Subject: Electronic single-channel pipette, 10 to 200 µL

We supply routine laboratories, where technicians pipette all day and complain of sore thumbs. We need a hand-held, battery-driven air-displacement pipette that does the filling and emptying itself. We expect to sell 20,000 a year.

Volume must be settable from 10 to 200 µL in steps of 0.2 µL or finer, within the errors of ISO 8655-2. At least 20 µL of extra air must blow out the last drop.

It takes our 200 µL tips: 52 mm long, collar 7.4 mm outside, bore 5.2 mm at the top, narrowing 0.07 mm per mm. They seat 7 mm deep on a cone 4.75 mm across its end, widening 0.07 mm per mm for 10 mm. The lowest 100 mm, tip included, must enter a 12 mm tube.

Keep it under 370 mm long with its tip and under 180 g, and no wider than 40 mm where the hand closes round it. Small and large hands should be able to relax between strokes without dropping it. Filling or emptying should need under 3 N, and ejecting a tip under 25 N. It must survive a tip rammed on with 50 N and a thumb leaning on the ejector with 45 N.

Reckon on 300 fills and 300 deliveries a working day for five years. One charge should last a five-day week and be restored within 14 hours by our 6 V supplies (barrel plug 3.5 x 1.35 mm). Users must be able to change the battery without tools.

The handle is wiped with 70% ethanol. Whatever the sample or its vapour touches must come off by hand and stand 20 minutes in steam at 121 °C.

The maker is an injection moulding firm with a small turning shop. It has no two-material moulding and no plastic welding, and it assembles by hand.

## Design

**What the brief asks of the drive**

A setting step of 0.2 µL and a full stroke of 200 µL fix the drive between them. The daily work is 600 presses; over 230 days a year and five years that is 690,000. The axial loads are 50 N up the tip cone and 45 N down on the ejector. Steam at 121 °C rules out keeping electronics and battery with the parts that vapour reaches, so the pipette divides into a handle and a lower unit that unscrews.

**Piston diameter: step against length**

The motor is a bought 15 mm stepper whose rotor is an M2 x 0.4 nut. At 40 half steps a turn, each half step moves the screw 0.01 mm.

- A 5 mm piston displaces 0.196 µL a half step, which leaves no margin under 0.2.
- A 3 mm piston needs 28 mm to draw 200 µL. The stroke needs room twice, below the seal and above the piston's guide, so the pipette grows by about 25 mm.
- A 4 mm piston gives 0.126 µL a half step. Its 16.2 mm fill sweeps 12.57 x 16.2 = 204 µL, which covers the stretch of the air column. A further 2.1 mm blows out 26 µL.

The motor's 1.5 N mm at a mean thread radius of 0.87 mm, with friction of 0.2, gives 1.5 / (0.87 x 0.31) = 5.6 N at the thread. The rotor's thrust friction and the torque lost at speed come off that, and are to be worked out from the motor's data. The thread locks itself, so the piston stays where it stops. A vane on the screw's carrier runs in a slot of the chassis and stops the screw from turning. The same vane passes a light gate, which zeroes the step count.

**Joining the piston to a drive that stays behind**

The piston leaves with the lower unit, so its joint to the screw must open and close unseen. I estimate the seal's drag at 1 N running, 2.7 N after standing and 3.6 N dry. A return spring that holds the piston against the screw must beat 3.6 N, and the motor must then push spring and seal together: 7.2 N, more than it has. A 4 x 6 mm magnet in the carrier instead grips a 430 steel core pressed on the piston. It should hold about 7 N and adds nothing to the motor's load. When the lower unit is pulled off, a lip in the retention sleeve stops the core and parts the magnet.

**A seal that takes up its own wear**

A 3.8 x 1.2 mm FKM O-ring lies on a flat seat in the shaft. A spring presses a PVDF thrust ring with a 30° cone on it, which wedges the O-ring against both seat and piston. The thrust ring stands 0.3 mm clear of the seat, so the spring follows wear and set. The spring is 8.8 mm shorter than free at 0.45 N/mm, which gives 4 N.

**Getting the tip off, and into a 12 mm tube**

An arm beside the shaft would push the tip's collar on one side and cock it. A tube round the shaft pushes all round, and it stays within 11.3 mm diameter up to 116 mm above the tip's point. Its rim waits 0.5 mm above the seated collar. That gap also limits how hard a tip can be rammed on: the press fit grows from 0.04 to about 0.075 mm, and then the rim takes the load and passes it through the cup's floor to the shaft.

The thumb key drives a 2.5 mm stainless bar that pushes the tube's upper part 10.3 mm off the axis. The tube bears on the shaft near its top and again more than 60 mm lower, so 13 N at the key costs only about 2 N of side load at each place. Full travel is 6 mm, where the key lands on a ledge of the front shell.

**A leaning head over a slim grip**

The motor, screw and bar lie in the grip, which is 35 mm wide. The battery pack is 10.5 mm thick, and behind the motor only 6.7 mm is free to the rear wall, so there it would thicken the grip. The head has to be wide for the 31 mm display glass anyway, so the pack goes behind the board. The head leans back 25° to face the user.

A hook-shaped finger rest carries the weight on the index finger and can be set over 8 mm. The pipetting key and the four menu keys act on sealed switches rated at 1.6 N and a million operations.

**Materials and how each piece is made**

At 20,000 a year almost everything of plastic is injection moulded.

- Shells: PC-ABS, 1.8 mm walls, drawn square to the display, so key holes, board bosses and case screws all lie along the draw.
- Chassis: PBT with 30% glass, for stiffness between motor and lower unit. Slides form its lugs, and an unscrewing core its thread.
- Shaft and ejector parts: PP. Sleeve: PPS with 40% glass. Guide and thrust ring: PVDF. All stand the steam. Thread pitches are 0.75 mm or more, and the long bores taper for the core pins.
- Ejector key: acetal, moulded, then drilled and tapped M2.
- Faceplate and window: polycarbonate, die cut. Without two-material moulding, the clear pane is a separate piece bonded on a ledge.
- Piston: 316 stainless, turned, ground and polished. Screw and bar: headed, with rolled threads.

Motor, light gate, display, switches, charging socket, NiMH pack, magnet, O-ring and screws are bought. With no welding, six thread-forming screws close the case.

**Order of assembly**

1. Magnet and screw go into the carrier, the carrier into the chassis, then motor and light gate.
2. The finger rest and the chassis are fastened to the rear shell.
3. Window, faceplate, keys and finished board go into the front shell.
4. The leads of motor and light gate are plugged in and the shells closed. The bar goes up from below and screws into the key over its spring; battery and door follow.
5. The piston is shut in its sleeve by the guide. Seal and spring drop into the shaft, and the sleeve screws in over them.
6. The ejector parts close round shaft and spring, and the lower unit screws into the handle.
7. Each pipette is leak tested and calibrated by weighing water.

**Check against the brief**

- 10 to 200 µL: met, 204 µL swept. Step: met, 0.126 µL. Blow-out: met, 26 µL.
- ISO 8655-2: to be tested. The start is always reached from below, so thread play stays out of a normal delivery. Repeat dispensing must discard a first portion.
- Tip fit: met as drawn, 7 mm deep on a 4.75 mm cone widening 0.07 mm per mm. Each 0.01 mm of moulding error shifts the seat 0.14 mm, so the cone's tolerance must be set to suit the 0.5 mm gap. 12 mm tube: met, 11.3 mm at most.
- Length: met, about 329 mm. Grip width: met, 35 mm. Mass: about 160 g estimated, to be weighed.
- Relaxed hold: to be tested with users. If the rest's screw is turned out about nine turns, its nut drops into the handle; the rear shell needs a keeper on the nut's inner side before release.
- Key force: met, 1.6 N at the click and 2 N at the end of travel. Five years: the switches' rating covers the presses; the life of seal, motor and screw thread is to be tested.
- Ejection: about 13 N estimated, to be tested. Pressing the key off centre adds friction.
- 50 N on the cone: met, 50 / 12.4 mm² = 4 MPa at its end, where PP yields at about 30. The chassis ring passes the load straight to the foot of the shells.
- 45 N on the ejector: to be tested. At full travel the shell's ledge takes all but the springs' 7 N, and its strength is to be worked out. If a tip jams, the bar's shoulder puts 25 MPa on the key, and its slotted foot bears on a small patch of PP.
- A week per charge: 1,500 cycles x 2.7 s x 0.33 A = 370 mAh of 600, if a stroke takes 1.2 s; to be tested. The board's own current and the pack's self-discharge must fit in the rest.
- Recharge: the socket takes the 3.5 x 1.35 mm plug. The charging circuit is not drawn here; at about 75 mA it needs 8 hours plus losses, estimated at 11; to be tested.
- Battery change without tools: to be tested. A nail opens the door, but only two fingers reach the plug, through a 24 x 16 mm well; if large hands can't unplug it, the well must grow.
- Ethanol: to be tested on the PC-ABS, the ABS keys and the polycarbonate. Steam: the materials bear 121 °C, but the cone's fit after many cycles is to be tested; the lower unit comes off and apart by hand, so PP is not steamed under spring load.
- 20,000 a year without two-material moulding or welding: met.

The weakest detail is the sleeve's lip. It overlaps the core by 0.3 mm a side, and the core's chamfer leaves only 0.1 mm of that flat. The magnet's carrier has to pass through the same lip, so this stays open: the core needs a smaller upper chamfer, and the tolerances of both parts a sum.

design.py (build123d, millimetres) builds the pieces and their assembly, and ends with product, the parts list, where each made piece names the folder of its shop programs. Its other words: bodies: what moves as one, the first standing still; joins: how the copies of a body hold; joints: a tree, each at 0 in the pose drawn; holds_by: the pair that keeps a setting, or hand, or load; loose: taken away before the rest moves; stops: copies that meet at the end of a range; couples: gears, screws, belts and cables; followers: pushed along until they touch; springs: their two ends; order: each copy with the way it comes from, and how far; show: about six seconds of the product at work; stands: false if it is held, hung or bolted down; pushed: stays until it is moved on; yearly: how many are made in a year; spec: the ratings, loads, sizes and flows of such a product; harnesses: wires and cables with their ends, holds and runs, cut to length. Part 1 of 2:

FILE: design.py
"""Electronic single-channel pipette, 10 to 200 µL."""
from functools import cache
from math import cos, pi, radians, sin, sqrt, tan

from build123d import *


# Heights above the tip's point
TIP_TOP = 52
CONE_END = TIP_TOP - 7  # tip cone 200 seats 7 deep
RIM_GAP, TIP_OFF = 0.5, 20  # from the seated collar to the ejector's end, which stops a tip that is pushed on hard; how far a tip is taken away
RIM = TIP_TOP + RIM_GAP
CUP_FLOOR, CUP_TOP = 120.3, 150
RING_FOOT, GRIP_FOOT = 152.5, 161
SEAL_SEAT, FLANGE_TOP, SLEEVE_FOOT, SHAFT_TOP = 123.5, 128, 140, 162
SHAFT_WAIST = 70  # the shaft's two core pins meet here
WEB, DECK = 159.2, 211  # under side of the chassis's web, top of its motor deck
DECK_T, DECK_HALF, TONGUE = 2, 7.5, 3.5

# Piston drive
PISTON_D, PISTON_L, PISTON_END = 4, 45.5, 105
FILL, BLOW_OUT = 16.2, 2.1  # 4 mm x 16.2 mm is 200 µL and the stretch of the air above it
STROKE, OVERRUN = 17, 2.5  # from the start to the upper and the lower stop
PISTON_ENDS = ((0.4, 1), (0.3, 0.5))  # chamfers at seal and core: across, along
CORE_D, CORE_H, CORE_SEAT, CORE_BORE, CORE_EDGE = 6.7, 6, 4, 3.98, 0.2
CORE_FOOT = PISTON_END + PISTON_L - CORE_SEAT
POLE = CORE_FOOT + CORE_H  # where magnet and core meet
MAGNET_D, MAGNET_H, MAGNET_PROUD = 4, 6, 0.3  # holds about 7 N; the greased seal drags about 1 N, and 3 N after standing
CARRIER_D, CARRIER_L = 5.8, 38.5
VANE_T, VANE_H, VANE_REACH, VANE_SLOT = 2.1, 8, 10, 2.4
LEAD_D, PITCH, LEAD_L, STUB_L, COLLAR_D, COLLAR_H = 2, 0.4, 34, 6, 3, 1  # a half step of the motor is 0.13 µL
BLANK_D, LEAD_IN = 1.7, 0.2  # blank on which an M2 thread is rolled; chamfer at ends and mouths that meet unseen
MOTOR_D, MOTOR_H, EAR_X, EAR_T, NOSE_D, NOSE_H, ROTOR_D = 15, 15, 10, 0.8, 8, 1.5, 6
SLOT_FOOT = POLE + CARRIER_L - VANE_H - OVERRUN - 1
GATE_Z, GATE_Y, GATE_X, GATE_LUG = 185, 6.5, 6.5, 1.5
SEAL_BORE, CORD, SQUEEZE, WEDGE = 3.8, 1.2, 0.12, 30  # the seal spring's 4 N squeeze the O-ring, through a cone of this slope
SEAL_Z = SEAL_SEAT + CORD * (1 - SQUEEZE) / 2
THRUST_FOOT, THRUST_D, THRUST_H = SEAL_SEAT + 0.3, 7.8, 3  # the thrust ring stands clear of the seat, and follows wear
GUIDE_D, GUIDE_SEAT, GUIDE_FLANGE = 7.5, 2.8, 1
GUIDE_STEP = SLEEVE_FOOT - GUIDE_FLANGE
SHAFT_THREAD, SLEEVE_THREAD, CUP_THREAD = (14, 1, 8), (10, 0.75, 6), (23, 1, 5.5)  # diameter, pitch, length
CONE_D, TAPER, TIP_BORE = 4.75, 0.07, 5.2  # tip cone 200 and tip 200

# Ejector; the cup's coloured volume field is print
EJECT = 6
RING_D, CUP_D, CAP_FLANGE, CUP_RIBS = 27.6, 27, 1.5, 8
SLEEVE_FLUTES, CAP_FLUTES = 12, 24  # grips of the parts that are unscrewed for cleaning
BAR_D, BAR_HEAD, BAR_Y, BAR_FOOT, BAR_TOP = 2.5, 3.4, -10.3, 1.2, 250.5  # the top is its shoulder in the key
BAR_THREAD, BAR_SLOT, KEY_TAP, KEY_DRILL = (2, 0.4, 5.5), 0.6, 6.5, 8
LEDGE_Y, LEDGE_Z, LEDGE_SLOPE, SCOOP_Y = -17.7, 251, 12, -7.4
KEY_BACK, KEY_FOOT, KEY_TOP, STEM_W, CAP_W, CAP_FRONT = -7.2, 244.5, 272.4, 20.5, 25.8, -20.4
SPRINGS = {  # outside diameter, wire, active coils, free and fitted length
    "seal": (7.2, 0.5, 4, 21, GUIDE_STEP - THRUST_FOOT - THRUST_H),
    "ejector": (17.2, 0.9, 4, 31, CUP_TOP - FLANGE_TOP),
    "key": (3.8, 0.4, 26, 38.5, KEY_FOOT - DECK)}

# Handle. The head leans back; both shells draw square to its face.
WALL, LIP, LEAN = 1.8, 1.2, 25
FACE_Y, FACE_Z = -4.5, 274.4  # middle of the pipetting key
HEAD = Plane((0, FACE_Y, FACE_Z), x_dir=(1, 0, 0), z_dir=(0, -cos(radians(LEAN)), sin(radians(LEAN))))
SEAM, HEAD_BACK, GRIP_BACK, KNEE_R = 12.1, 30, 16, 40
CROWN = 305  # rows above it close the top
ROWS = [  # height of the seam, half width, (depth, fullness) in front of it and behind it
    (146, 13.7, (15.5, 2.1), (15, 2)), (161, 13.8, (15.8, 2.1), (15, 2)), (176, 14.4, (16.8, 2.1), (15.7, 2.1)), (194, 15.6, (18.4, 2.2), (17.6, 2.2)),
    (211, 17, (20.3, 2.3), (19.2, 2.4)), (227, 17.5, (22, 2.5), (19.6, 2.5)), (241, 17.1, (22.8, 2.6), (19.6, 2.6)), (252, 16.4, (20.5, 2.6), (19.6, 2.6)),
    (261, 16.2, (17, 2.7), (19.6, 2.7)), (269, 17.6, (14.9, 2.9), (19.6, 3)), (277, 20.4, (14.3, 3.1), (19.6, 3.5)), (286, 22.9, (14.2, 3.6), (19.6, 4.2)),
    (297, 24.2, (14.2, 3.8), (19.6, 4.6)), (307, 23.8, (14.2, 3.9), (19.6, 5)), (314, 23.3, (14.2, 3.9), (19.6, 5)), (319, 22.8, (14.1, 3.9), (19.5, 5)),
    (322.3, 21.8, (13.3, 3.8), (19, 5)), (324.2, 19.6, (10.6, 4), (17, 4.6)), (325.2, 16, (7.2, 3.5), (11, 4)), (325.7, 11, (3, 3), (3.4, 3))]
CASE_SCREWS = [(9.5, 176), (12.5, 227), (19.9, 295)]  # x, height on the seam
CHASSIS_SCREW = (9, 198)
LUGS = [CASE_SCREWS[0], CHASSIS_SCREW]  # the chassis is clamped by the lowest case screws and by a pair of its own
PILOT, FILLED_PILOT, CLEAR, BOSS_D, BOSS_FACE, SCREW_SEAT = 1.8, 1.87, 2.4, 4.6, 1.1, 6.4  # for 2.2 mm thread-forming screws
REST_Z, REST_TRAVEL, REST_T, REST_W, REST_PEG, SLOT_W, NUT_W, NUT_H = 223, 4, 3, 15, 4.6, 3.4, 5.5, 2.4
REST_SKIRT, REST_SEAT = 18, 1.5  # the skirt covers the slot at every setting, and the screw's head is sunk

# On the head: x across, s up the face from the pipetting key, depths behind the face
FOIL, KEY_PLAY, KEY_DEPTH, CLICK = 0.5, 0.2, 3, 0.25
KEY_FLANGE = KEY_DEPTH - WALL - KEY_PLAY  # the play behind the wall keeps a switch from being held down
FACEPLATE = [(16.9, 56.2), (0, 57.4), (17.8, 32), (13.6, 6.2)]  # top corner, crest, side, lower corner
WINDOW_W, WINDOW_H, WINDOW_S = 27.5, 14.6, 41.1
PANE_T, PANE_LAP, PANE_LEDGE = 1, 1.3, 1.1  # the pane lies on a ledge, under the faceplate
ARROW_S, ARROW_GAP, SIDE_X, OVAL = 20.8, 3.4, 7.3, (19.6, 7)
KEY_PLACES = {"arrow": [Pos(0, ARROW_S) * Rot(0, 0, a) * Pos(0, ARROW_GAP / 2) for a in (0, 180)],
              "side": [Pos(0, ARROW_S) * Rot(0, 0, a) * Pos(0, SIDE_X) for a in (90, -90)]}
SWITCH_H = 4.3
SWITCHES = {"pipette": (0, 0, 0), "up": (0, ARROW_S + 4.2, 0), "down": (0, ARROW_S - 4.2, 0), "menu": (-9.3, ARROW_S, 90), "enter": (9.3, ARROW_S, 90)}
BOARD_T, BOARD_FACE, BOARD_TOP = 1.2, KEY_DEPTH + SWITCH_H, 59
BOARD_SCREWS = [(x * side, s) for x, s in ((11, 8), (12, 54.5)) for side in (-1, 1)]
BOARD_OUTLINE = [(x * side, s) for side in (1, -1) for x, s in [(12.5, -5), (16.5, 11), (16.5, BOARD_TOP - 3), (14.5, BOARD_TOP)][::side]]
PLUGS = {"motor": (4.5, -1.6), "sensor": (-4.5, -1.6), "battery": (0, 12)}  # under the board
LCD_W, LCD_H, LCD_T, LCD_PLATE, LCD_LEDGE, LCD_S, PAD_T = 31, 20, 2.8, 1.3, 2.5, 40.3, 1.5
LCD_PINS, LCD_PITCH, LCD_ROW = 14, 2, -11.3
SOCKET_S, SOCKET_PLAY, SOCKET_SLOT = 51.2, 0.15, (2, 0.8)
PACK_W, PACK_L, PACK_T, PACK_S, PACK_PLAY, BAY_FLOOR = 31.5, 38, 10.5, 35.2, 0.3, 17  # three 4/5 AAA cells with their fuse
DOOR_W, DOOR_T, DOOR_FOOT, DOOR_TOP, BAY_WALL = 33.2, 1.5, 8, 57.5, 1.4
CATCH_S, CATCH_DEPTH = 56.3, 20  # keeper of the door's upper hook
LATCH_W, LATCH_T, LATCH_GAP, LATCH_L, LATCH_BARB = 8, 1, 2, 6.5, 0.9  # U-shaped spring at the door's foot
LATCH_S = DOOR_FOOT - LATCH_GAP - LATCH_T
WELL_W, WELL_L = 24, 16  # room for two fingers at the battery's plug

# Charging socket, as sold
DC_SOCKET_PIN = 1.3  # centre pin
DC_SOCKET_MOUTH = 3.9  # opening for the plug
DC_SOCKET_WIDE = 6.4  # body width
DC_SOCKET_HIGH = 6.5  # height of the front block
DC_SOCKET_BLOCK = 2.5  # length of the front block
DC_SOCKET_LEN = 11.5  # body length
DC_SOCKET_FRONT = 10.8  # from the origin to the front face
DC_SOCKET_AXIS = 3.6  # the plug's axis above the board
DC_SOCKET_DEEP = 8.5  # depth that the plug enters
DC_SOCKET_SLEEVE = 5  # from the origin forward to the sleeve's terminal
DC_SOCKET_SIDE = [3.3, 2.5]  # the switch's terminal: sideways, forward
DC_SOCKET_TAB = [1.6, 0.3, 3]  # terminals: width, thickness, length below the board
SOCKET_TABS = [(0, 0, 0), (0, DC_SOCKET_SLEEVE, 0), (*DC_SOCKET_SIDE, 90)]  # centre pin, sleeve, switch

UP = (Align.CENTER, Align.CENTER, Align.MIN)


def outline(plane, *corners):
    """A closed outline; a corner's third number is its radius."""
    with BuildSketch() as sketch:
        Polygon(*[c[:2] for c in corners], align=None)
        for x, y, r in (c for c in corners if len(c) == 3):
            fillet(sketch.vertices().sort_by_distance((x, y, 0))[0], r)
    return plane * sketch.sketch


def across(*corners, width=80):
    """A side view (y, z) drawn out across the handle."""
    with BuildPart() as prism:
        extrude(outline(Plane.YZ, *corners), width / 2, both=True)
    return prism.part


def head(x, s, depth):
    return HEAD.location * Pos(x, s, -depth)


def on_head(s, depth):
    """(y, z) of a place on the head."""
    return tuple(head(0, s, depth).position)[1:]


def ledge(y):
    return LEDGE_Z + (y - LEDGE_Y) * tan(radians(LEDGE_SLOPE))


def knee(y, depth):
    """Height at which a plane of the head meets an upright plane."""
    return on_head(0, depth)[1] + (y - on_head(0, depth)[0]) / tan(radians(LEAN))


def seam_plane(z, x=0):
    """Plane through the seam, parallel to the face."""
    rise = max(z - knee(0, SEAM) + KNEE_R * tan(radians(LEAN / 2)), 0)
    y = KNEE_R - sqrt(KNEE_R**2 - rise**2) if rise < KNEE_R * sin(radians(LEAN)) else (z - knee(0, SEAM)) * tan(radians(LEAN))
    return Plane((x, y, z), x_dir=HEAD.x_dir, z_dir=HEAD.z_dir)


def beside_seam(side, past=0, foot=GRIP_FOOT):
    """All that lies in front of the seam (side 1) or behind it (-1), and so far past it."""
    y, top = side * past, on_head(130, SEAM + side * past)
    return across((y, foot), (y, knee(y, SEAM + y), KNEE_R - y), top, (-120 * side, top[1]), (-120 * side, foot), width=160)


def half_section(z, half, depth, full, side, past):
    plane = seam_plane(z).offset(-side * past)
    points = []
    for k in range(13):
        c, s = cos(k * pi / 12), sin(k * pi / 12)
        r = (abs(c) ** full + abs(s) ** full) ** (-1 / full)
        out = (depth + past) * r * s
        points.append(plane.from_local_coords(((half - 0.025 * out) * r * c, 0, side * out)))
    ends = [plane.x_dir * -0.025 * depth / 4 + plane.z_dir * way * side * depth / 4 for way in (1, -1)]
    return Wire([Edge.make_spline(points, ends, parameters=list(range(13)), scale=False), Edge.make_line(points[-1], points[0])])


@cache
def hull(side, inset=0, past=0.6):
    """Half of the handle's body, so far under its skin, with the face and scoop or the flats at the back."""
    slant = inset / cos(radians(LEAN))
    sections = [half_section(z - inset * (z > CROWN) * cos(radians(LEAN)), half - inset, depth - slant, full, side, past)
                for z, half, *halves in ROWS for depth, full in [halves[side < 0]]]
    if side > 0:
        y = SCOOP_Y + 1.2 * inset
        away = across(on_head(80, inset), (y, knee(y, inset), 5 - inset), (y, ledge(y) - inset, 2 + inset), (-40, ledge(-40) - inset), (-40, 350))
    else:
        y = GRIP_BACK - inset
        away = across(on_head(80, HEAD_BACK - inset), (y, knee(y, HEAD_BACK - inset), 12 + inset), (y, GRIP_FOOT), (80, GRIP_FOOT))
    with BuildPart() as body:
        add(Solid.make_loft(sections))
        add(away, mode=Mode.SUBTRACT)
        if side > 0 and not inset:  # the rim of the scoop and the border of the face
            fillet([e for e in body.edges(Select.LAST).filter_by(GeomType.BSPLINE)], 2.2)
    return body.part


def screw_planes(places=CASE_SCREWS):
    return [seam_plane(z, x * side) for x, z in places for side in (-1, 1)]


def faceplate_outline(grow=0):
    top, crest, side, foot = [(x + grow * (x > 0), s + grow * way) for (x, s), way in zip(FACEPLATE, (1, 1, 0, -1))]
    with BuildSketch() as sketch:
        with BuildLine():
            ThreePointArc((-top[0], top[1]), crest, top)
            mirror(ThreePointArc(top, side, foot), Plane.YZ)
            Line(foot, (-foot[0], foot[1]))
        make_face()
        fillet(sketch.vertices().group_by(Axis.Y)[-1], 2.8 + grow)
        fillet(sketch.vertices().group_by(Axis.Y)[0], 7 + grow)
    return sketch.sketch


def key_outline(kind, grow=0):
    """An arrow pointing to +y or a side key bulging to +y, each standing on its straight edge."""
    with BuildSketch() as sketch:
        with BuildLine():
            if kind == "arrow":
                RadiusArc((-3.2, 0), (0, 8.2), 10)
                RadiusArc((0, 8.2), (3.2, 0), 10)
                Line((3.2, 0), (-3.2, 0))
            else:
                ThreePointArc((-7, 0), (0, 4.3), (7, 0))
                Line((7, 0), (-7, 0))
        make_face()
        fillet(sketch.vertices(), 1.1)
        if grow:
            offset(amount=grow)
    return sketch.sketch


def key_holes():
    with BuildSketch() as holes:
        for kind, places in KEY_PLACES.items():
            with Locations(*places):
                add(key_outline(kind, KEY_PLAY))
    return holes.sketch


def stem_outline(z, grow=0):
    w, back, front = STEM_W / 2 + grow, KEY_BACK + grow, LEDGE_Y - grow
    return outline(Plane.XY.offset(z), (w, back, 2 + grow), (-w, back, 2 + grow), (-w, front, 6 + grow), (w, front, 6 + grow))


def window_outline(grow=0):
    with BuildSketch() as sketch:
        RectangleRounded(WINDOW_W + 2 * grow, WINDOW_H + 2 * grow, 1.2 + grow)
    return sketch.sketch


def socket_hole(grow=0):
    """Half in each shell, close round the socket's front block."""
    play, foot = SOCKET_PLAY + grow, BOARD_FACE + BOARD_T
    half = [(DC_SOCKET_WIDE / 2 + play - 0.05, foot - play), (DC_SOCKET_WIDE / 2 + play, SEAM), (DC_SOCKET_WIDE / 2 + play - 0.05, foot + DC_SOCKET_HIGH + play)]
    plane = Plane(head(0, BOARD_TOP, 0).position, x_dir=HEAD.x_dir, z_dir=HEAD.y_dir)
    with BuildPart() as hole:
        extrude(outline(plane, *[(x * side, depth) for side in (1, -1) for x, depth in half[::side]]), 60)
    return hole.part


@cache
def make_front_shell():
    with BuildPart() as inside:
        for plane in screw_planes():
            with BuildSketch(plane.offset(BOSS_FACE)):
                with Locations((3 if plane.origin.X > 0 else -3, 0)):
                    SlotCenterToCenter(6, BOSS_D)
            extrude(amount=20, taper=-0.7)
            with Locations(plane.offset(BOSS_FACE)):  # the pilot hole cores the boss down to the wall
                Cone(PILOT / 2 + 0.05, PILOT / 2 - 0.15, 18, align=UP, mode=Mode.SUBTRACT)
        for x, s in BOARD_SCREWS:
            with BuildSketch(HEAD.offset(-BOARD_FACE)):
                with Locations((x, s)):
                    Circle(BOSS_D / 2)
            extrude(amount=BOARD_FACE, taper=-1)
        extrude(head(0, WINDOW_S, FOIL + PANE_T + PANE_LEDGE) * window_outline(PANE_LAP + 1.1), PANE_T + PANE_LEDGE)  # the pane's ledge
        add(hull(1, WALL / 2), mode=Mode.INTERSECT)
    with BuildPart() as lip:
        add(hull(-1, WALL / 2))
        add(beside_seam(1, LIP), mode=Mode.INTERSECT)
    with BuildPart() as shell:
        add(hull(1))
        add(beside_seam(1), mode=Mode.INTERSECT)
        add(lip.part)
        add(hull(1, WALL, 1.6), mode=Mode.SUBTRACT)
        add(inside.part)
        extrude(HEAD * faceplate_outline(0.1), -FOIL, mode=Mode.SUBTRACT)
        with BuildSketch(HEAD):
            add(key_holes())
            Ellipse(OVAL[0] / 2 + KEY_PLAY, OVAL[1] / 2 + KEY_PLAY)
            with Locations((0, WINDOW_S)):
                add(window_outline())
        extrude(amount=-KEY_DEPTH, mode=Mode.SUBTRACT)
        extrude(head(0, WINDOW_S, 0) * window_outline(PANE_LAP + 0.15), -FOIL - PANE_T, mode=Mode.SUBTRACT)
        extrude(stem_outline(KEY_FOOT, 0.3), 30, dir=(0, 0, 1), mode=Mode.SUBTRACT)
        add(socket_hole(), mode=Mode.SUBTRACT)
        with Locations(*[head(x, s, BOARD_FACE) for x, s in BOARD_SCREWS]):
            Cone(PILOT / 2 + 0.05, PILOT / 2 - 0.05, 5.8, align=UP, mode=Mode.SUBTRACT)
    return shell.part


def door_outline():
    w = DOOR_W / 2
    return outline(Plane.XY, *[(x * side, s, 2.5) for side in (1, -1) for x, s in [(w - 4.4, DOOR_FOOT), (w, DOOR_FOOT + 8.5), (w, DOOR_TOP)][::side]])


def bay(grow=0):
    """The battery's pocket, the rebate of its door, and the scoop for a finger tip below the latch."""
    with BuildPart() as room:
        with BuildSketch(HEAD.offset(grow - BAY_FLOOR)):
            with Locations((0, PACK_S)):
                RectangleRounded(PACK_W + 2 * (PACK_PLAY + grow), PACK_L + 2 * (PACK_PLAY + grow), 1 + grow)
        extrude(amount=-20, taper=-0.7)
        with BuildSketch(HEAD.offset(DOOR_T + grow - HEAD_BACK)):
            add(door_outline())
            with Locations((0, LATCH_S)):
                RectangleRounded(LATCH_W + 4, 14, 3)
            offset(amount=0.15 + grow)
        extrude(amount=-8)
    return room.part


def counterbores(grow=0):
    with BuildPart() as bores:
        for plane in screw_planes():
            with BuildSketch(plane.offset(grow - SCREW_SEAT)):
                Circle(BOSS_D / 2 + grow)
            extrude(amount=-22, taper=-1)
    return bores.part


@cache
def make_rear_shell():
    with BuildPart() as inside:
        add(bay(BAY_WALL))
        with BuildSketch(HEAD.offset(-CATCH_DEPTH)):  # keeper for the door's hook
            with Locations((0, CATCH_S + 0.8)):
                Rectangle(10, BAY_WALL)
        extrude(amount=-8, taper=-0.7)
        for plane in screw_planes():  # each screw's seat, and a web from its spigot to the wall
            for depth, wide in ((SCREW_SEAT - 1.5, BOSS_D + 2.2), (2.4, BOSS_D - 1.2)):
                with BuildSketch(plane.offset(-depth)):
                    with Locations((3 if plane.origin.X > 0 else -3, 0)):
                        SlotCenterToCenter(6, wide)
                extrude(amount=-20, taper=-1)
        for plane in screw_planes([CHASSIS_SCREW]):  # bosses for the chassis, each with a web to the wall
            with BuildSketch(plane.offset(-BOSS_FACE)):
                Circle(BOSS_D / 2)
            extrude(amount=-20, taper=-0.6)
            with BuildSketch(plane.offset(-2.4)):
                with Locations((4 if plane.origin.X > 0 else -4, 0)):
                    Rectangle(8, 1)
            extrude(amount=-20, taper=-0.6)
            with Locations(plane.offset(-BOSS_FACE) * Rot(180, 0, 0)):
                Cone(PILOT / 2 + 0.05, PILOT / 2 - 0.15, 18, align=UP, mode=Mode.SUBTRACT)
        for side in (-1, 1):  # channel for the finger rest's nut
            with BuildSketch(seam_plane(REST_Z + 6, side * 3.5).offset(-9)):
                Rectangle(1, 14)
            extrude(amount=-12, taper=-0.7)
        with Locations((0, 0, REST_Z + 2)):
            Box(9, 2 * (GRIP_BACK - WALL - NUT_H), 24, mode=Mode.SUBTRACT)
        add(hull(-1, WALL / 2), mode=Mode.INTERSECT)
    with BuildPart() as rebate:
        add(hull(-1, WALL / 2 - 0.15))
        add(beside_seam(1, LIP + 0.2, GRIP_FOOT - 5), mode=Mode.INTERSECT)
    with BuildPart() as shell:
        add(hull(-1))
        add(beside_seam(-1), mode=Mode.INTERSECT)
        add(hull(-1, WALL, 0.8), mode=Mode.SUBTRACT)
        add(rebate.part, mode=Mode.SUBTRACT)
        add(inside.part)
        for places, reach in ((CASE_SCREWS[:1], -BOSS_FACE), (CASE_SCREWS[1:], BOSS_FACE)):  # spigots reach to the chassis's lugs, or across the seam
            for plane in screw_planes(places):
                with BuildSketch(plane.offset(reach)):
                    Circle(BOSS_D / 2 - 0.2)
                extrude(amount=0.9 - reach - SCREW_SEAT, taper=-1)
        add(counterbores(), mode=Mode.SUBTRACT)
        with Locations(*screw_planes()):
            Cone(CLEAR / 2, CLEAR / 2 + 0.2, 14, mode=Mode.SUBTRACT)
        add(bay(), mode=Mode.SUBTRACT)
        with BuildSketch(HEAD.offset(-SEAM)):  # openings for the hook, the plug and the latch
            for s, wide, long, r in ((CATCH_S - 6, 22, 6, 0.2), (DOOR_FOOT + 1, WELL_W, WELL_L, 3), (LATCH_S - 0.15, LATCH_W + 0.6, 8, 0.3)):
                with Locations((0, s + long / 2)):
                    RectangleRounded(wide, long, r)
        extrude(amount=-20, mode=Mode.SUBTRACT)
        add(socket_hole(), mode=Mode.SUBTRACT)
        low, high, rise = REST_Z - REST_TRAVEL - NUT_W / 2 - 0.15 - REST_PEG, REST_Z + REST_TRAVEL + 1.5, tan(radians(LEAN))
        y0, y1 = GRIP_BACK - WALL, GRIP_BACK
        add(across((y0 - 1, low + rise), (y1 + 1, low - (WALL + 1) * rise), (y1 + 1, high - rise), (y0 - 1, high + (WALL + 1) * rise), width=SLOT_W), mode=Mode.SUBTRACT)
    return shell.part


def latch_gap(width):
    """The room between the latch's two legs."""
    near, far, turn = DOOR_FOOT, DOOR_FOOT - LATCH_GAP, LATCH_L + LATCH_GAP / 2
    return across((near, -DOOR_T), (near, 0), (near - 0.1, turn, 0.8), (far + 0.1, turn, 0.8), (far, -DOOR_T), width=width)


def make_battery_door():
    with BuildPart() as door:
        extrude(door_outline(), DOOR_T, dir=(0, 0, -1))
        s, z = CATCH_S - 0.05, HEAD_BACK - DOOR_T - CATCH_DEPTH + 0.15  # the hook comes free as the door's foot is swung out
        add(across((s, 0), (s, z), (s + 0.6, z), (s + 0.6, z + 0.55), (s - 0.2, z + 1.85), (s - 0.9, z + 1.85), (s - 1.15, 0), width=9))
        s, z, root, turn = LATCH_S, BAY_WALL + 0.1, DOOR_FOOT + LATCH_T, LATCH_L + LATCH_GAP / 2 + LATCH_T
        lip = [(s, -0.7), (s - 1, -0.7), (s - 1, -DOOR_T)]  # a nail under it presses the latch back and lifts the door
        barb = [(s + 0.05, z + 2.6), (s - LATCH_BARB, z + 0.5), (s - LATCH_BARB, z), (s, z)]
        add(across((root, -DOOR_T), (root, 0), (root - 0.1, turn, 1.8), (s + 0.1, turn, 1.8), *barb, *lip, width=LATCH_W))
        add(latch_gap(LATCH_W), mode=Mode.SUBTRACT)
    return door.part


def make_finger_rest():
    w = REST_W / 2
    with BuildPart() as rest:
        add(across((0, -REST_SKIRT), (REST_T, -REST_SKIRT, 1.5), (REST_T + 0.5, 15, 3), (20, 14.2, 12), (30, 5.5), (32, 7.7), (21, 17.5, 15), (0, 18.5, 1)))
        extrude(outline(Plane.XY.offset(-REST_SKIRT - 1), (-w, -1), (w, -1), (w, 31.5, 6), (-w, 31.5, 6)), 39, taper=-0.7, mode=Mode.INTERSECT)
        with BuildSketch(Plane.XZ):  # the peg runs in the shell's slot and lies against a flat of the nut
            with Locations((0, -NUT_W / 2 - 0.15 - REST_PEG / 2)):
                RectangleRounded(SLOT_W - 0.3, REST_PEG, 0.3)
        extrude(amount=WALL + 1.1)
        with Locations(Plane.ZX.offset(REST_T + 1)):
            CounterBoreHole(1.6, 3.1, REST_T + 1 - REST_SEAT, 6)
    return rest.part


def make_faceplate():
    with BuildPart() as plate:
        with BuildSketch():
            add(faceplate_outline())
            add(key_holes(), mode=Mode.SUBTRACT)
            with Locations((0, WINDOW_S)):
                add(window_outline(), mode=Mode.SUBTRACT)
        extrude(amount=FOIL)
    return plate.part


def make_window():
    with BuildPart() as pane:
        extrude(window_outline(PANE_LAP), PANE_T)
    return pane.part


def make_display_pad():  # a second one on the door presses the battery into its bay
    with BuildPart() as pad:
        with BuildSketch():
            RectangleRounded(26, 6, 1)
        extrude(amount=PAD_T)
    return pad.part


def menu_key(kind):
    with BuildPart() as key:
        extrude(key_outline(kind), KEY_DEPTH + 0.9)
        fillet(key.edges().group_by(Axis.Z)[-1], 0.7)
        extrude(key_outline(kind, 0.8), KEY_FLANGE)  # flange
    return key.part


def make_arrow_key():
    return menu_key("arrow")


def make_side_key():
    return menu_key("side")


def make_pipetting_key():
    a, b = OVAL[0] / 2, OVAL[1] / 2
    with BuildPart() as key:
        for z, less in ((0.2, 0), (0.8, 0.35), (1.25, 1.2), (1.45, 2.6)):
            with BuildSketch(Plane.XY.offset(KEY_DEPTH + z)):
                Ellipse(a - 1.6 * less, b - less)
        loft()
        with BuildSketch():
            Ellipse(a, b)
        extrude(amount=KEY_DEPTH + 0.2)
        with BuildSketch():  # flange
            Ellipse(a + 1, b + 0.6)
        extrude(amount=KEY_FLANGE)
        with BuildSketch():  # cored out round a web that presses the switch
            Ellipse(a - 1.8, b - 1.4)
            Rectangle(2, 2 * b, mode=Mode.SUBTRACT)
        extrude(amount=2.4, mode=Mode.SUBTRACT)
    return key.part


def key_roof(rise=0):
    top = KEY_TOP + rise
    return across((-25, KEY_FOOT), (0, KEY_FOOT), (0, top - 5.2), (-11.5, top - 5.2), (-25, top - 12.5))


def make_ejector_key(tapped=True):
    w = CAP_W / 2
    with BuildPart() as cap:
        plan = outline(Plane.XY.offset(LEDGE_Z + EJECT - 1), (w, KEY_BACK + 0.2, 5.2), (-w, KEY_BACK + 0.2, 5.2), (-w, CAP_FRONT, 7.6), (w, CAP_FRONT, 7.6))
        extrude(plan, 18, dir=(0, 0, 1), taper=3)
        add(across((-25, ledge(-25) + EJECT), (0, ledge(0) + EJECT), (0, KEY_TOP + 5), (KEY_BACK, KEY_TOP + 1), (-25, KEY_TOP - 9.5)), mode=Mode.INTERSECT)
        fillet(cap.faces().sort_by(Axis.Z)[-1].edges(), 4)
        fillet(cap.faces().sort_by(Axis.Z)[0].edges(), 1.8)
    with BuildPart() as hollow:
        extrude(stem_outline(KEY_FOOT, -1.5), 30, dir=(0, 0, 1), taper=0.8)
        add(key_roof(), mode=Mode.INTERSECT)
        with Locations((0, BAR_Y, KEY_FOOT)):
            Cone(2.3, 2.55, 28, align=UP, mode=Mode.SUBTRACT)
    with BuildPart() as key:
        add(cap.part)
        extrude(stem_outline(KEY_FOOT + 16), 16, dir=(0, 0, -1), taper=0.9)
        add(hollow.part, mode=Mode.SUBTRACT)
        with Locations((0, BAR_Y, KEY_FOOT)):  # the plain socket takes the bending off the thread
            Cone(BAR_D / 2 + 0.05 + LEAD_IN, BAR_D / 2 + 0.05, 2 * LEAD_IN, align=UP, mode=Mode.SUBTRACT)
            Cylinder(BAR_D / 2 + 0.05, BAR_TOP - KEY_FOOT, align=UP, mode=Mode.SUBTRACT)
        if tapped:
            with Locations((0, BAR_Y, BAR_TOP)):
                Cylinder(BAR_THREAD[0] / 2, KEY_TAP, align=UP, mode=Mode.SUBTRACT)
                Cylinder((BAR_THREAD[0] - BAR_THREAD[1]) / 2, KEY_DRILL, align=UP, mode=Mode.SUBTRACT)
    return key.part


def threaded_end(size, foot):
    """Corners (r, z) of a rolled thread above a shoulder, with its run-out and point."""
    (d, pitch, long), blank = size, BLANK_D / 2
    return [(blank, foot), (blank, foot + pitch), (d / 2, foot + pitch), (d / 2, foot + long - 2 * LEAD_IN), (blank - LEAD_IN, foot + long), (0, foot + long)]


def make_push_bar():  # screwed into the key by its slotted head, from below
    r, top = BAR_D / 2, BAR_TOP - WEB
    with BuildPart() as bar:
        revolve(outline(Plane.XZ, (0, -BAR_FOOT), (BAR_HEAD / 2, -BAR_FOOT), (BAR_HEAD / 2, 0), (r, 0), (r, top), *threaded_end(BAR_THREAD, top)), Axis.Z)
        with Locations((0, 0, -BAR_FOOT)):
            Box(BAR_HEAD, BAR_SLOT, BAR_FOOT / 2, align=UP, mode=Mode.SUBTRACT)
    return bar.part


def make_chassis():
    ring, thread, foot, web, top = RING_D / 2, SHAFT_THREAD[0] / 2, SHAFT_TOP - SHAFT_THREAD[2], GRIP_FOOT, DECK - DECK_T
    thick, high = 2 * BOSS_FACE / cos(radians(LEAN)), BOSS_FACE / sin(radians(LEAN))
    with BuildPart() as chassis:
        revolve(outline(Plane.XZ, (0, foot), (thread + 1.4, foot), (thread + 1.5, WEB), (ring - 1.6, WEB), (ring - 1.5, RING_FOOT), (ring - 0.1, RING_FOOT, 0.5), (ring, web, 0.3),
                        (11.6, web), (11.5, web + 1), (8.3, web + 1.4), (6.6, web + 3), (6.5, 173), (5, 175), (5.2, top), (0, top)), Axis.Z)
        with Locations((0, -DECK_HALF - 5, web)):
            Box(6, 8.4, 4, align=UP, mode=Mode.SUBTRACT)
        for x, z in LUGS:  # they lean with the shells' bosses
            add(across((-thick, z - high), (0, z - high), (thick, z + high), (0, z + high), width=2 * x + BOSS_D))
        with Locations(*screw_planes(LUGS)):  # square holes, in which the mould's two slides meet
            Box(CLEAR, CLEAR, 4 * BOSS_FACE, mode=Mode.SUBTRACT)
        with BuildSketch(Plane.XY.offset(top)):
            RectangleRounded(2 * EAR_X + 5.2, 2 * DECK_HALF, 5)
            with Locations((0, BAR_Y / 2)):
                SlotCenterToCenter(-BAR_Y, 2 * TONGUE, rotation=90)
        extrude(amount=DECK_T)
        with Locations((-EAR_X, 0, DECK - 7), (EAR_X, 0, DECK - 7)):
            Cylinder(BOSS_D / 2, 7, align=UP)
            Cylinder(FILLED_PILOT / 2, 7, align=UP, mode=Mode.SUBTRACT)
        with BuildSketch(Plane.ZX.offset(GATE_Y)):  # bosses for the home sensor
            with Locations((GATE_Z, -GATE_X), (GATE_Z, GATE_X)):
                Circle(BOSS_D / 2)
            with Locations((GATE_Z, 0)):
                Rectangle(1.6, 2 * GATE_X)
        extrude(amount=-GATE_Y, taper=-1)
        with Locations(*[Pos(x, GATE_Y, GATE_Z) * Rot(90, 0, 0) for x in (-GATE_X, GATE_X)]):
            Cylinder(FILLED_PILOT / 2, GATE_Y - 1, align=UP, mode=Mode.SUBTRACT)
        revolve(outline(Plane.XZ, (0, foot), (thread, foot), (thread, SHAFT_TOP), (5.1, SHAFT_TOP), (5, 172), (3.05, 173.5), (3.4, DECK - NOSE_H),
                        (NOSE_D / 2 + 0.05, DECK - NOSE_H), (NOSE_D / 2 + 0.05, DECK), (0, DECK)), Axis.Z, mode=Mode.SUBTRACT)
        with Locations((0, 5, SLOT_FOOT)):  # the vane's slot keeps the screw from turning
            Box(VANE_SLOT, 10, 40, align=UP, mode=Mode.SUBTRACT)
        with Locations((0, BAR_Y, WEB)):
            Cylinder(BAR_D / 2 + 0.15, DECK - WEB, align=UP, mode=Mode.SUBTRACT)
    return chassis.part


def make_magnet_carrier():
    r, seat, stub = CARRIER_D / 2, MAGNET_D / 2 + 0.08, BLANK_D / 2 - 0.04
    with BuildPart() as carrier:
        with Locations((0, 0, MAGNET_PROUD)):
            Cylinder(r, CARRIER_L - MAGNET_PROUD, align=UP)
        with Locations((0, VANE_REACH / 2, CARRIER_L - VANE_H)):
            Box(VANE_T, VANE_REACH, VANE_H, align=UP)
        revolve(outline(Plane.XZ, (0, 0), (seat, 0), (seat, MAGNET_H), (1.6, MAGNET_H), (stub, CARRIER_L - STUB_L), (stub, CARRIER_L - 2 * LEAD_IN),
                        (stub + LEAD_IN, CARRIER_L), (0, CARRIER_L)), Axis.Z, mode=Mode.SUBTRACT)
    return carrier.part


def make_lead_screw():  # threaded above the collar; below it a knurl and a plain pilot
    r = BLANK_D / 2
    with BuildPart() as screw:
        revolve(outline(Plane.XZ, (0, -STUB_L), (r - LEAD_IN, -STUB_L), (r, 2 * LEAD_IN - STUB_L), (r, 0), (COLLAR_D / 2, 0), (COLLAR_D / 2, COLLAR_H),
                        *threaded_end((LEAD_D, PITCH, LEAD_L), COLLAR_H)), Axis.Z)
    return screw.part


def make_piston():
    r, (low, high) = PISTON_D / 2, PISTON_ENDS
    with BuildPart() as piston:
        revolve(outline(Plane.XZ, (0, 0), (r - low[0], 0), (r, low[1]), (r, PISTON_L - high[1]), (r - high[0], PISTON_L), (0, PISTON_L)), Axis.Z)
    return piston.part


def make_iron_core():
    with BuildPart() as core:
        Cylinder(CORE_D / 2, CORE_H, align=UP)
        chamfer(core.edges().filter_by(GeomType.CIRCLE), CORE_EDGE)
        Cylinder(CORE_BORE / 2, CORE_SEAT, align=UP, mode=Mode.SUBTRACT)
    return core.part


def make_retention_sleeve():
    r, long, lip = SLEEVE_THREAD[0] / 2, SLEEVE_THREAD[2], POLE + STROKE - SLEEVE_FOOT
    with BuildPart() as sleeve:
        revolve(outline(Plane.XZ, (GUIDE_D / 2, 0), (r, 0), (r, long), (r - 0.05, long), (4.7, lip + 1.5, 0.5), (3.6, lip + 1.5), (3.05, lip + 0.8), (3.05, lip), (3.48, lip), (GUIDE_D / 2, GUIDE_SEAT)), Axis.Z)
        with Locations((0, 0, SHAFT_TOP - SLEEVE_FOOT)), PolarLocations(5.1, SLEEVE_FLUTES):
            Cone(0.65, 0.75, 10, align=UP, mode=Mode.SUBTRACT)
    return sleeve.part


def make_piston_guide():  # the sleeve clamps its flange on a step of the shaft
    bore, plug, top = PISTON_D / 2 + 0.1, GUIDE_D / 2 + 0.04, CORE_FOOT - OVERRUN - SLEEVE_FOOT
    with BuildPart() as guide:
        revolve(outline(Plane.XZ, (bore, -GUIDE_FLANGE), (4.5, -GUIDE_FLANGE), (4.5, 0), (plug, 0), (plug, GUIDE_SEAT), (plug - 0.4, top), (bore, top)), Axis.Z)
    return guide.part


def make_thrust_ring():  # its lip carries the O-ring, its cone wedges it against piston and seat, and the spring is pushed on its spigot
    bore, lip, spigot = PISTON_D / 2 + 0.1, SEAL_BORE / 2 + CORD - 0.02, SPRINGS["seal"][0] / 2 - SPRINGS["seal"][1] + 0.03
    middle, slope = (SEAL_BORE + CORD) / 2, tan(radians(WEDGE))
    roof = SEAL_Z - THRUST_FOOT + CORD * (1 - SQUEEZE) / 2 / cos(radians(WEDGE))
    with BuildPart() as ring:
        revolve(outline(Plane.XZ, (bore, roof + 1), (middle, roof), (lip, roof - (lip - middle) * slope), (lip, 0), (THRUST_D / 2, 0), (THRUST_D / 2, THRUST_H),
                        (spigot, THRUST_H), (spigot, THRUST_H + 0.9), (spigot - LEAD_IN, THRUST_H + 1.3), (bore, THRUST_H + 1.3)), Axis.Z)
    return ring.part


def make_shaft():
    cone, male, female, under = CONE_D / 2, SHAFT_THREAD[0] / 2, SLEEVE_THREAD[0] / 2, FLANGE_TOP - 2
    run_out, mouth = SHAFT_TOP - SHAFT_THREAD[2], SLEEVE_FOOT + SLEEVE_THREAD[2]
    with BuildPart() as shaft:
        revolve(outline(Plane.XZ, (1.3, CONE_END), (cone, CONE_END, 0.2), (cone + 5 * TAPER, CONE_END + 10), (3, 84), (3.45, 101), (3.85, CUP_FLOOR), (5.5, CUP_FLOOR), (5.6, under),
                        (9.5, under), (9.5, FLANGE_TOP), (7.3, FLANGE_TOP), (male + 0.03, run_out - 0.5), (male, run_out - 0.5), (male, SHAFT_TOP),
                        (5.35, SHAFT_TOP), (5.15, mouth), (female, mouth), (female, GUIDE_STEP), (THRUST_D / 2 + 0.25, GUIDE_STEP),
                        (THRUST_D / 2 + 0.1, SEAL_SEAT), (2.3, SEAL_SEAT), (2.1, PISTON_END - OVERRUN - 0.5), (1.65, 99), (1.05, SHAFT_WAIST)), Axis.Z)
        with Locations((0, 0, under)), PolarLocations(9.7, CUP_RIBS, 180 / CUP_RIBS):  # notches for the cup's ribs
            Box(2, 1.8, 2, align=UP, mode=Mode.SUBTRACT)
    return shaft.part


def make_lower_ejector():
    thread, floor = CUP_THREAD[0] / 2, CUP_TOP - CUP_THREAD[2] - 1
    with BuildPart() as ribs:  # they run in the notches of the shaft's flange
        with BuildSketch(Plane.XY.offset(FLANGE_TOP + EJECT + 1.5)), PolarLocations(9.85, CUP_RIBS, 180 / CUP_RIBS):
            Rectangle(1.7, 1.1)
        extrude(amount=-15, taper=-0.6)
        with Locations((0, 0, CUP_FLOOR)):
            Cone(8.4, 16.4, 20, align=UP, mode=Mode.INTERSECT)
    with BuildPart() as sleeve:
        revolve(outline(Plane.XZ, (2.95, RIM), (4.15, RIM, 0.5), (4.45, 86, 300), (5.65, 116.8, 1), (11.2, 121, 8), (CUP_D / 2, CUP_TOP, 0.3),
                        (thread, CUP_TOP), (thread, floor), (10.9, floor), (9.5, CUP_FLOOR, 4.2), (4.25, CUP_FLOOR), (3.27, 86)), Axis.Z)
        add(ribs.part)
    return sleeve.part


def make_upper_ejector():
    thread, long, top = CUP_THREAD[0] / 2, CUP_THREAD[2], WEB - BAR_FOOT - CUP_TOP
    with BuildPart() as cap:
        revolve(outline(Plane.XZ, (9.8, -long), (thread, -long), (thread, 0), (CUP_D / 2, 0, 0.3), (CUP_D / 2, CAP_FLANGE, 0.5), (11.3, CAP_FLANGE), (11.2, top),
                        (9.5, top), (9.4, CAP_FLANGE), (7.35, CAP_FLANGE), (7.35, 0), (9.7, 0)), Axis.Z)
        with Locations((0, 0, RING_FOOT - CUP_TOP + 0.5)), PolarLocations(11.6, CAP_FLUTES, 180 / CAP_FLUTES):
            Cone(0.8, 0.87, 6, align=UP, mode=Mode.SUBTRACT)
    return cap.part


def make_tip():
    bore, collar = TIP_BORE / 2, TIP_TOP - 8
    with BuildPart() as tip:
        revolve(outline(Plane.XZ, (0.25, 0), (0.55, 0), (2.55, 33), (2.85, collar), (3.25, collar), (3.7, TIP_TOP), (bore, TIP_TOP), (bore - 5 * TAPER, TIP_TOP - 10), (2.05, 33)), Axis.Z)
    return tip.part


def make_board():
    with BuildPart() as board:
        with BuildSketch():
            add(outline(Plane.XY, *BOARD_OUTLINE))
            with Locations(*BOARD_SCREWS):
                Circle(CLEAR / 2, mode=Mode.SUBTRACT)
            with Locations((0, LCD_S + LCD_ROW)), GridLocations(LCD_PITCH, 0, LCD_PINS, 1):
                Circle(0.45, mode=Mode.SUBTRACT)
            for x, s, turn in SOCKET_TABS:
                with Locations((x, SOCKET_S + s)):
                    SlotOverall(*SOCKET_SLOT, rotation=turn, mode=Mode.SUBTRACT)
        extrude(amount=BOARD_T)
    return board.part


def coil(name):
    outer, wire, _, _, fitted = SPRINGS[name]
    with BuildPart() as spring:
        Cylinder(outer / 2, fitted, align=UP)
        Cylinder(outer / 2 - wire, fitted, align=UP, mode=Mode.SUBTRACT)
    return spring.part


def make_seal_spring():
    return coil("seal")


def make_ejector_spring():
    return coil("ejector")


def make_key_spring():
    return coil("key")


# Bought parts
def make_motor():
    with BuildPart() as motor:
        with BuildSketch():
            SlotCenterToCenter(2 * EAR_X, 5)
            with GridLocations(2 * EAR_X, 0, 2, 1):
                Circle(CLEAR / 2, mode=Mode.SUBTRACT)
        extrude(amount=EAR_T)
        Cylinder(MOTOR_D / 2, MOTOR_H, align=UP)
        with Locations((0, 0, -NOSE_H)):
            Cylinder(NOSE_D / 2, NOSE_H, align=UP)
            Cylinder(LEAD_D / 2 + 0.3, MOTOR_H + NOSE_H, align=UP, mode=Mode.SUBTRACT)
        with Locations((0, 0, 1)):
            Cylinder(ROTOR_D / 2 + 0.04, MOTOR_H - 2, align=UP, mode=Mode.SUBTRACT)
    return motor.part


def make_rotor_nut():
    with BuildPart() as rotor:
        Cylinder(ROTOR_D / 2, MOTOR_H - 2, align=UP)
        Hole(LEAD_D / 2)
    return rotor.part


def make_home_sensor():
    with BuildPart() as sensor:
        extrude(outline(Plane.XY, *[(x * side, y) for side in (1, -1) for x, y in [(4, 6), (4, GATE_LUG), (9, GATE_LUG), (9, 0), (1.5, 0), (1.5, 4.2)][::side]]), 2.3, both=True)
        with Locations(Plane.ZX.offset(GATE_LUG)), GridLocations(0, 2 * GATE_X, 1, 2):
            Hole(CLEAR / 2)
    return sensor.part


def make_display_glass():
    with BuildPart() as glass:
        Box(LCD_W, LCD_H, LCD_PLATE, align=UP)
        with Locations((0, LCD_LEDGE / 2)):
            Box(LCD_W, LCD_H - LCD_LEDGE, LCD_T, align=UP)
    return glass.part


def make_display_pins():
    edge, jaw = -LCD_H / 2, 1.2 - LCD_H / 2
    clip = across((jaw, LCD_PLATE), (jaw, LCD_PLATE + 0.3), (LCD_ROW - 0.15, LCD_PLATE + 0.3), (LCD_ROW - 0.15, -4.2), (LCD_ROW + 0.15, -4.2), (LCD_ROW + 0.15, -0.3),
                  (jaw, -0.3), (jaw, 0), (edge, 0), (edge, LCD_PLATE), width=0.6)
    with BuildPart() as pins:
        with GridLocations(LCD_PITCH, 0, LCD_PINS, 1):
            add(clip)
    return pins.part


def make_switch():
    with BuildPart() as body:
        Box(6, 6, SWITCH_H - 0.8, align=UP)
        with GridLocations(7.4, 4.5, 2, 2):
            Box(1.6, 0.7, 0.3, align=UP)
        with Locations((0, 0, SWITCH_H - 1.6 - CLICK)):
            Cylinder(1.8, 2, align=UP, mode=Mode.SUBTRACT)
    return body.part


def make_switch_button():
    with BuildPart() as button:
        with Locations((0, 0, SWITCH_H - 1.6)):
            Cylinder(1.75, 1.6, align=UP)
    return button.part


def make_dc_socket_body():
    back = DC_SOCKET_LEN - DC_SOCKET_FRONT
    with BuildPart() as body:
        with Locations((0, DC_SOCKET_BLOCK / 2 - DC_SOCKET_FRONT, DC_SOCKET_HIGH / 2)):
            Box(DC_SOCKET_WIDE, DC_SOCKET_BLOCK, DC_SOCKET_HIGH)
        with Locations((0, back, DC_SOCKET_AXIS / 2)):
            Box(DC_SOCKET_WIDE, DC_SOCKET_LEN - 1, DC_SOCKET_AXIS, align=(Align.CENTER, Align.MAX, Align.CENTER))
        with Locations(Location((0, back, DC_SOCKET_AXIS), (90, 0, 0))):
            Cylinder(0.9 * (DC_SOCKET_HIGH - DC_SOCKET_AXIS), DC_SOCKET_LEN - 1, align=(Align.CENTER, Align.CENTER, Align.MIN))  # round back
        with Locations(Location((0, -DC_SOCKET_FRONT, DC_SOCKET_AXIS), (90, 0, 0))):
            Cylinder(DC_SOCKET_MOUTH / 2, DC_SOCKET_DEEP, align=(Align.CENTER, Align.CENTER, Align.MAX), mode=Mode.SUBTRACT)
        side, ahead = DC_SOCKET_SIDE
        with Locations((side, -ahead, 0)):
            Box(2 * DC_SOCKET_TAB[1], DC_SOCKET_TAB[0], 2 * DC_SOCKET_TAB[2], mode=Mode.SUBTRACT)  # room for the switch's terminal
    return body.part


def make_dc_socket_metal():
    wide, thick, long = DC_SOCKET_TAB
    side, ahead = DC_SOCKET_SIDE
    with BuildPart() as metal:
        with Locations(Location((0, DC_SOCKET_DEEP - DC_SOCKET_FRONT, DC_SOCKET_AXIS), (90, 0, 0))):
            Cylinder(DC_SOCKET_PIN / 2, DC_SOCKET_DEEP - 1, align=(Align.CENTER, Align.CENTER, Align.MIN))
            fillet(metal.edges().group_by(Axis.Y)[0], 0.3 * DC_SOCKET_PIN)
        with Locations((0, 0, -long / 2), (0, -DC_SOCKET_SLEEVE, -long / 2)):
            Box(wide, thick, long)
        with Locations((side, -ahead, 0)):
            Box(thick, wide, 2 * long)
    return metal.part


def make_battery():
    with BuildPart() as pack:
        with BuildSketch(Plane.XZ):
            SlotOverall(PACK_W, PACK_T)
        extrude(amount=PACK_L / 2, both=True)
    return pack.part


def make_magnet():
    with BuildPart() as magnet:
        Cylinder(MAGNET_D / 2, MAGNET_H, align=UP)
        chamfer(magnet.edges().filter_by(GeomType.CIRCLE), 0.15)
    return magnet.part


def make_o_ring():
    with BuildPart() as ring:
        Torus((SEAL_BORE + CORD) / 2, CORD / 2)
    return ring.part


def make_screw(d, long, head, high, point):
    with BuildPart() as screw:
        revolve(outline(Plane.XZ, (0, -long), (d / 2 - point / 2, -long), (d / 2, point - long), (d / 2, 0), (head / 2, 0), (head / 2, high, high / 2), (0, high)), Axis.Z)
        with Locations((0, 0, high)), PolarLocations(0, 2, angular_range=180):
            Box(d, d / 4, high, mode=Mode.SUBTRACT)
    return screw.part


def make_button_screw():
    with BuildPart() as screw:
        revolve(outline(Plane.XZ, (0, -8), (1.5, -8), (1.5, 0), (2.85, 0), (2.85, 0.4), (1.9, 1.65, 1.5), (0, 1.65)), Axis.Z)
        with BuildSketch(Plane.XY.offset(1.65)):
            RegularPolygon(1, 6, major_radius=False)
        extrude(amount=-1.1, mode=Mode.SUBTRACT)
    return screw.part


def make_nut():
    with BuildPart() as nut:
        with BuildSketch():
            Rectangle(NUT_W, NUT_W)
            Circle(1.5, mode=Mode.SUBTRACT)
        extrude(amount=NUT_H)
    return nut.part

if __name__ == "__main__":
    short_screw, middle_screw, long_screw = (make_screw(2.2, long, 4.2, 1.8, 1.8) for long in (6.5, 9.5, 13))
    arrow_key, side_key, switch, button = make_arrow_key(), make_side_key(), make_switch(), make_switch_button()
    switch_places = [head(x, s, BOARD_FACE) * Rot(0, 0, turn) for x, s, turn in SWITCHES.values()]
    display, over = head(0, LCD_S, BOARD_FACE - PAD_T), Rot(180, 0, 0)
    socket = head(0, SOCKET_S, BOARD_FACE + BOARD_T) * over
    assembly = Compound(children=[
        Pos() * make_rear_shell(),  # Rear shell-1
        Pos() * make_front_shell(),  # Front shell-1
        head(0, 0, FOIL) * make_faceplate(),  # Faceplate-1
        head(0, WINDOW_S, FOIL + PANE_T) * make_window(),  # Window-1
        *[head(0, 0, KEY_DEPTH) * place * arrow_key for place in KEY_PLACES["arrow"]],  # Arrow key
        *[head(0, 0, KEY_DEPTH) * place * side_key for place in KEY_PLACES["side"]],  # Side key
        head(0, 0, KEY_DEPTH) * make_pipetting_key(),  # Pipetting key-1
        head(0, 0, BOARD_FACE + BOARD_T) * make_board(),  # Board-1
        *[place * switch for place in switch_places],  # Switch
        *[place * button for place in switch_places],  # Switch button
        head(0, LCD_S, BOARD_FACE) * make_display_pad(),  # Display pad-1
        display * make_display_glass(),  # Display glass-1
        display * make_display_pins(),  # Display pins-1
        socket * make_dc_socket_body(),  # Charging socket-1
        socket * make_dc_socket_metal(),  # Socket contacts-1
        *[head(x, s, BOARD_FACE + BOARD_T) * over * short_screw for x, s in BOARD_SCREWS],  # Screw
        *[Pos(x, 0, DECK + EAR_T) * short_screw for x in (-EAR_X, EAR_X)],  # Screw
        *[Pos(x, GATE_Y + GATE_LUG, GATE_Z) * Rot(-90, 0, 0) * short_screw for x in (-GATE_X, GATE_X)],  # Screw
        *[plane.offset(-SCREW_SEAT).location * over * long_screw for plane in screw_planes()],  # Case screw
        *[plane.offset(BOSS_FACE).location * middle_screw for plane in screw_planes([CHASSIS_SCREW])],  # Chassis screw
        head(0, PACK_S, BAY_FLOOR + PACK_T / 2) * make_battery(),  # Battery-1
        head(0, 0, HEAD_BACK - DOOR_T) * make_battery_door(),  # Battery door-1
        head(0, PACK_S, HEAD_BACK - DOOR_T) * Rot(0, 0, 90) * make_display_pad(),  # Battery pad-1
        Pos(0, GRIP_BACK, REST_Z) * make_finger_rest(),  # Finger rest-1
        Pos(0, GRIP_BACK + REST_SEAT, REST_Z) * Rot(-90, 0, 0) * make_button_screw(),  # Clamp screw-1
        Pos(0, GRIP_BACK - WALL, REST_Z) * Rot(90, 0, 0) * make_nut(),  # Clamp nut-1
        Pos() * make_chassis(),  # Chassis-1
        Pos(0, 0, DECK) * make_motor(),  # Motor-1
        Pos(0, 0, DECK + 1) * make_rotor_nut(),  # Rotor nut-1
        Pos(0, GATE_Y, GATE_Z) * make_home_sensor(),  # Home sensor-1
        Pos(0, 0, POLE + CARRIER_L) * make_lead_screw(),  # Lead screw-1
        Pos(0, 0, POLE) * make_magnet_carrier(),  # Magnet carrier-1
        Pos(0, 0, POLE) * make_magnet(),  # Magnet-1
        Pos(0, BAR_Y, WEB) * make_push_bar(),  # Push bar-1
        Pos(0, BAR_Y, DECK) * make_key_spring(),  # Key spring-1
        Pos() * make_ejector_key(),  # Ejector key-1
        Pos() * make_shaft(),  # Shaft-1
        Pos(0, 0, SEAL_Z) * make_o_ring(),  # O-ring-1
        Pos(0, 0, THRUST_FOOT) * make_thrust_ring(),  # Thrust ring-1
        Pos(0, 0, THRUST_FOOT + THRUST_H) * make_seal_spring(),  # Seal spring-1
        Pos(0, 0, SLEEVE_FOOT) * make_piston_guide(),  # Piston guide-1
        Pos(0, 0, SLEEVE_FOOT) * make_retention_sleeve(),  # Retention sleeve-1
        Pos(0, 0, PISTON_END) * make_piston(),  # Piston-1
        Pos(0, 0, CORE_FOOT) * make_iron_core(),  # Iron core-1
        Pos(0, 0, FLANGE_TOP) * make_ejector_spring(),  # Ejector spring-1
        Pos(0, 0, CUP_TOP) * make_upper_ejector(),  # Upper ejector-1
        Pos() * make_lower_ejector(),  # Lower ejector-1
        Pos() * make_tip(),  # Tip-1
    ])

SHELL, GREY = "#ccd6d3 plastic", "#c3ccc8 plastic"
MOVING_KEYS = dict(zip(SWITCHES, ("Pipetting key-1", "Arrow key-1", "Arrow key-2", "Side key-1", "Side key-2")))
INWARD, OUTWARD = list(-HEAD.z_dir), list(HEAD.z_dir)
ABOVE, BELOW, BEHIND = [0, 0, 1], [0, 0, -1], [0, 1, 0]
LCD = "segment LCD glass 4 digits, 14 pins at 2, 31 x 20"
TACT = "sealed long-life tactile switch 6 x 6 x 4.3, surface mount, 1.6 N, 1,000,000 operations"
JACK = "DC barrel socket 3.5 x 1.35, for boards, 12 V 1 A"
STEPPER = "four-phase stepper motor 15 mm with M2 x 0.4 rotor nut, 20 steps, 3.6 V 1.2 W, with leads"


def made(name, material, finish, **more):
    return {name: {"folder": name.lower().replace(" ", "_"), "material": material, "finish": finish, **more}}


def thread(size, male, z, deeper=0, y=0):
    d, pitch, long = size
    return {"male": male, "d": d, "pitch": pitch, "from": [0, y, z - deeper], "to": [0, y, z + long]}


def spot(x, s, depth):
    return list(head(x, s, depth).position)


def put(*copies, way, travel):
    return {"put": list(copies), "from": way, "travel": travel}


def screw_on(copy, size, way, travel):
    return {**put(copy, way=way, travel=travel), "lead": size[1], "at": [0, 0, 0]}


def each(name, *numbers):
    return [f"{name}-{n}" for n in numbers]


def leads(name, after, ref, unit, way, wires, amps, holds={}):
    """A bought unit's own leads, with a plug for the board."""
    return {"name": name, "after": after, "ends": {"unit": {"by": "lead", "pitch": 0.9, **unit}, "plug": {"board": "Board-1", "ref": ref}},
            "holds": {hold: {"by": "tape", "on": "Rear shell-1", "at": at, "along": ABOVE} for hold, at in holds.items()}, "runs": [["unit", *way, "plug"]],
            "wires": [[net, f"unit.{n}", f"plug.{n}", wire, amps] for n, (net, wire) in enumerate(wires.items(), 1)]}


def act(name, joint, start, end, grip, at, by, curve):
    return {"act": name, "joint": joint, "from": start, "to": end, "grip": grip, "at": at, "hold": "Rear shell-1", "by": by, "curve": curve, "source": "worked"}
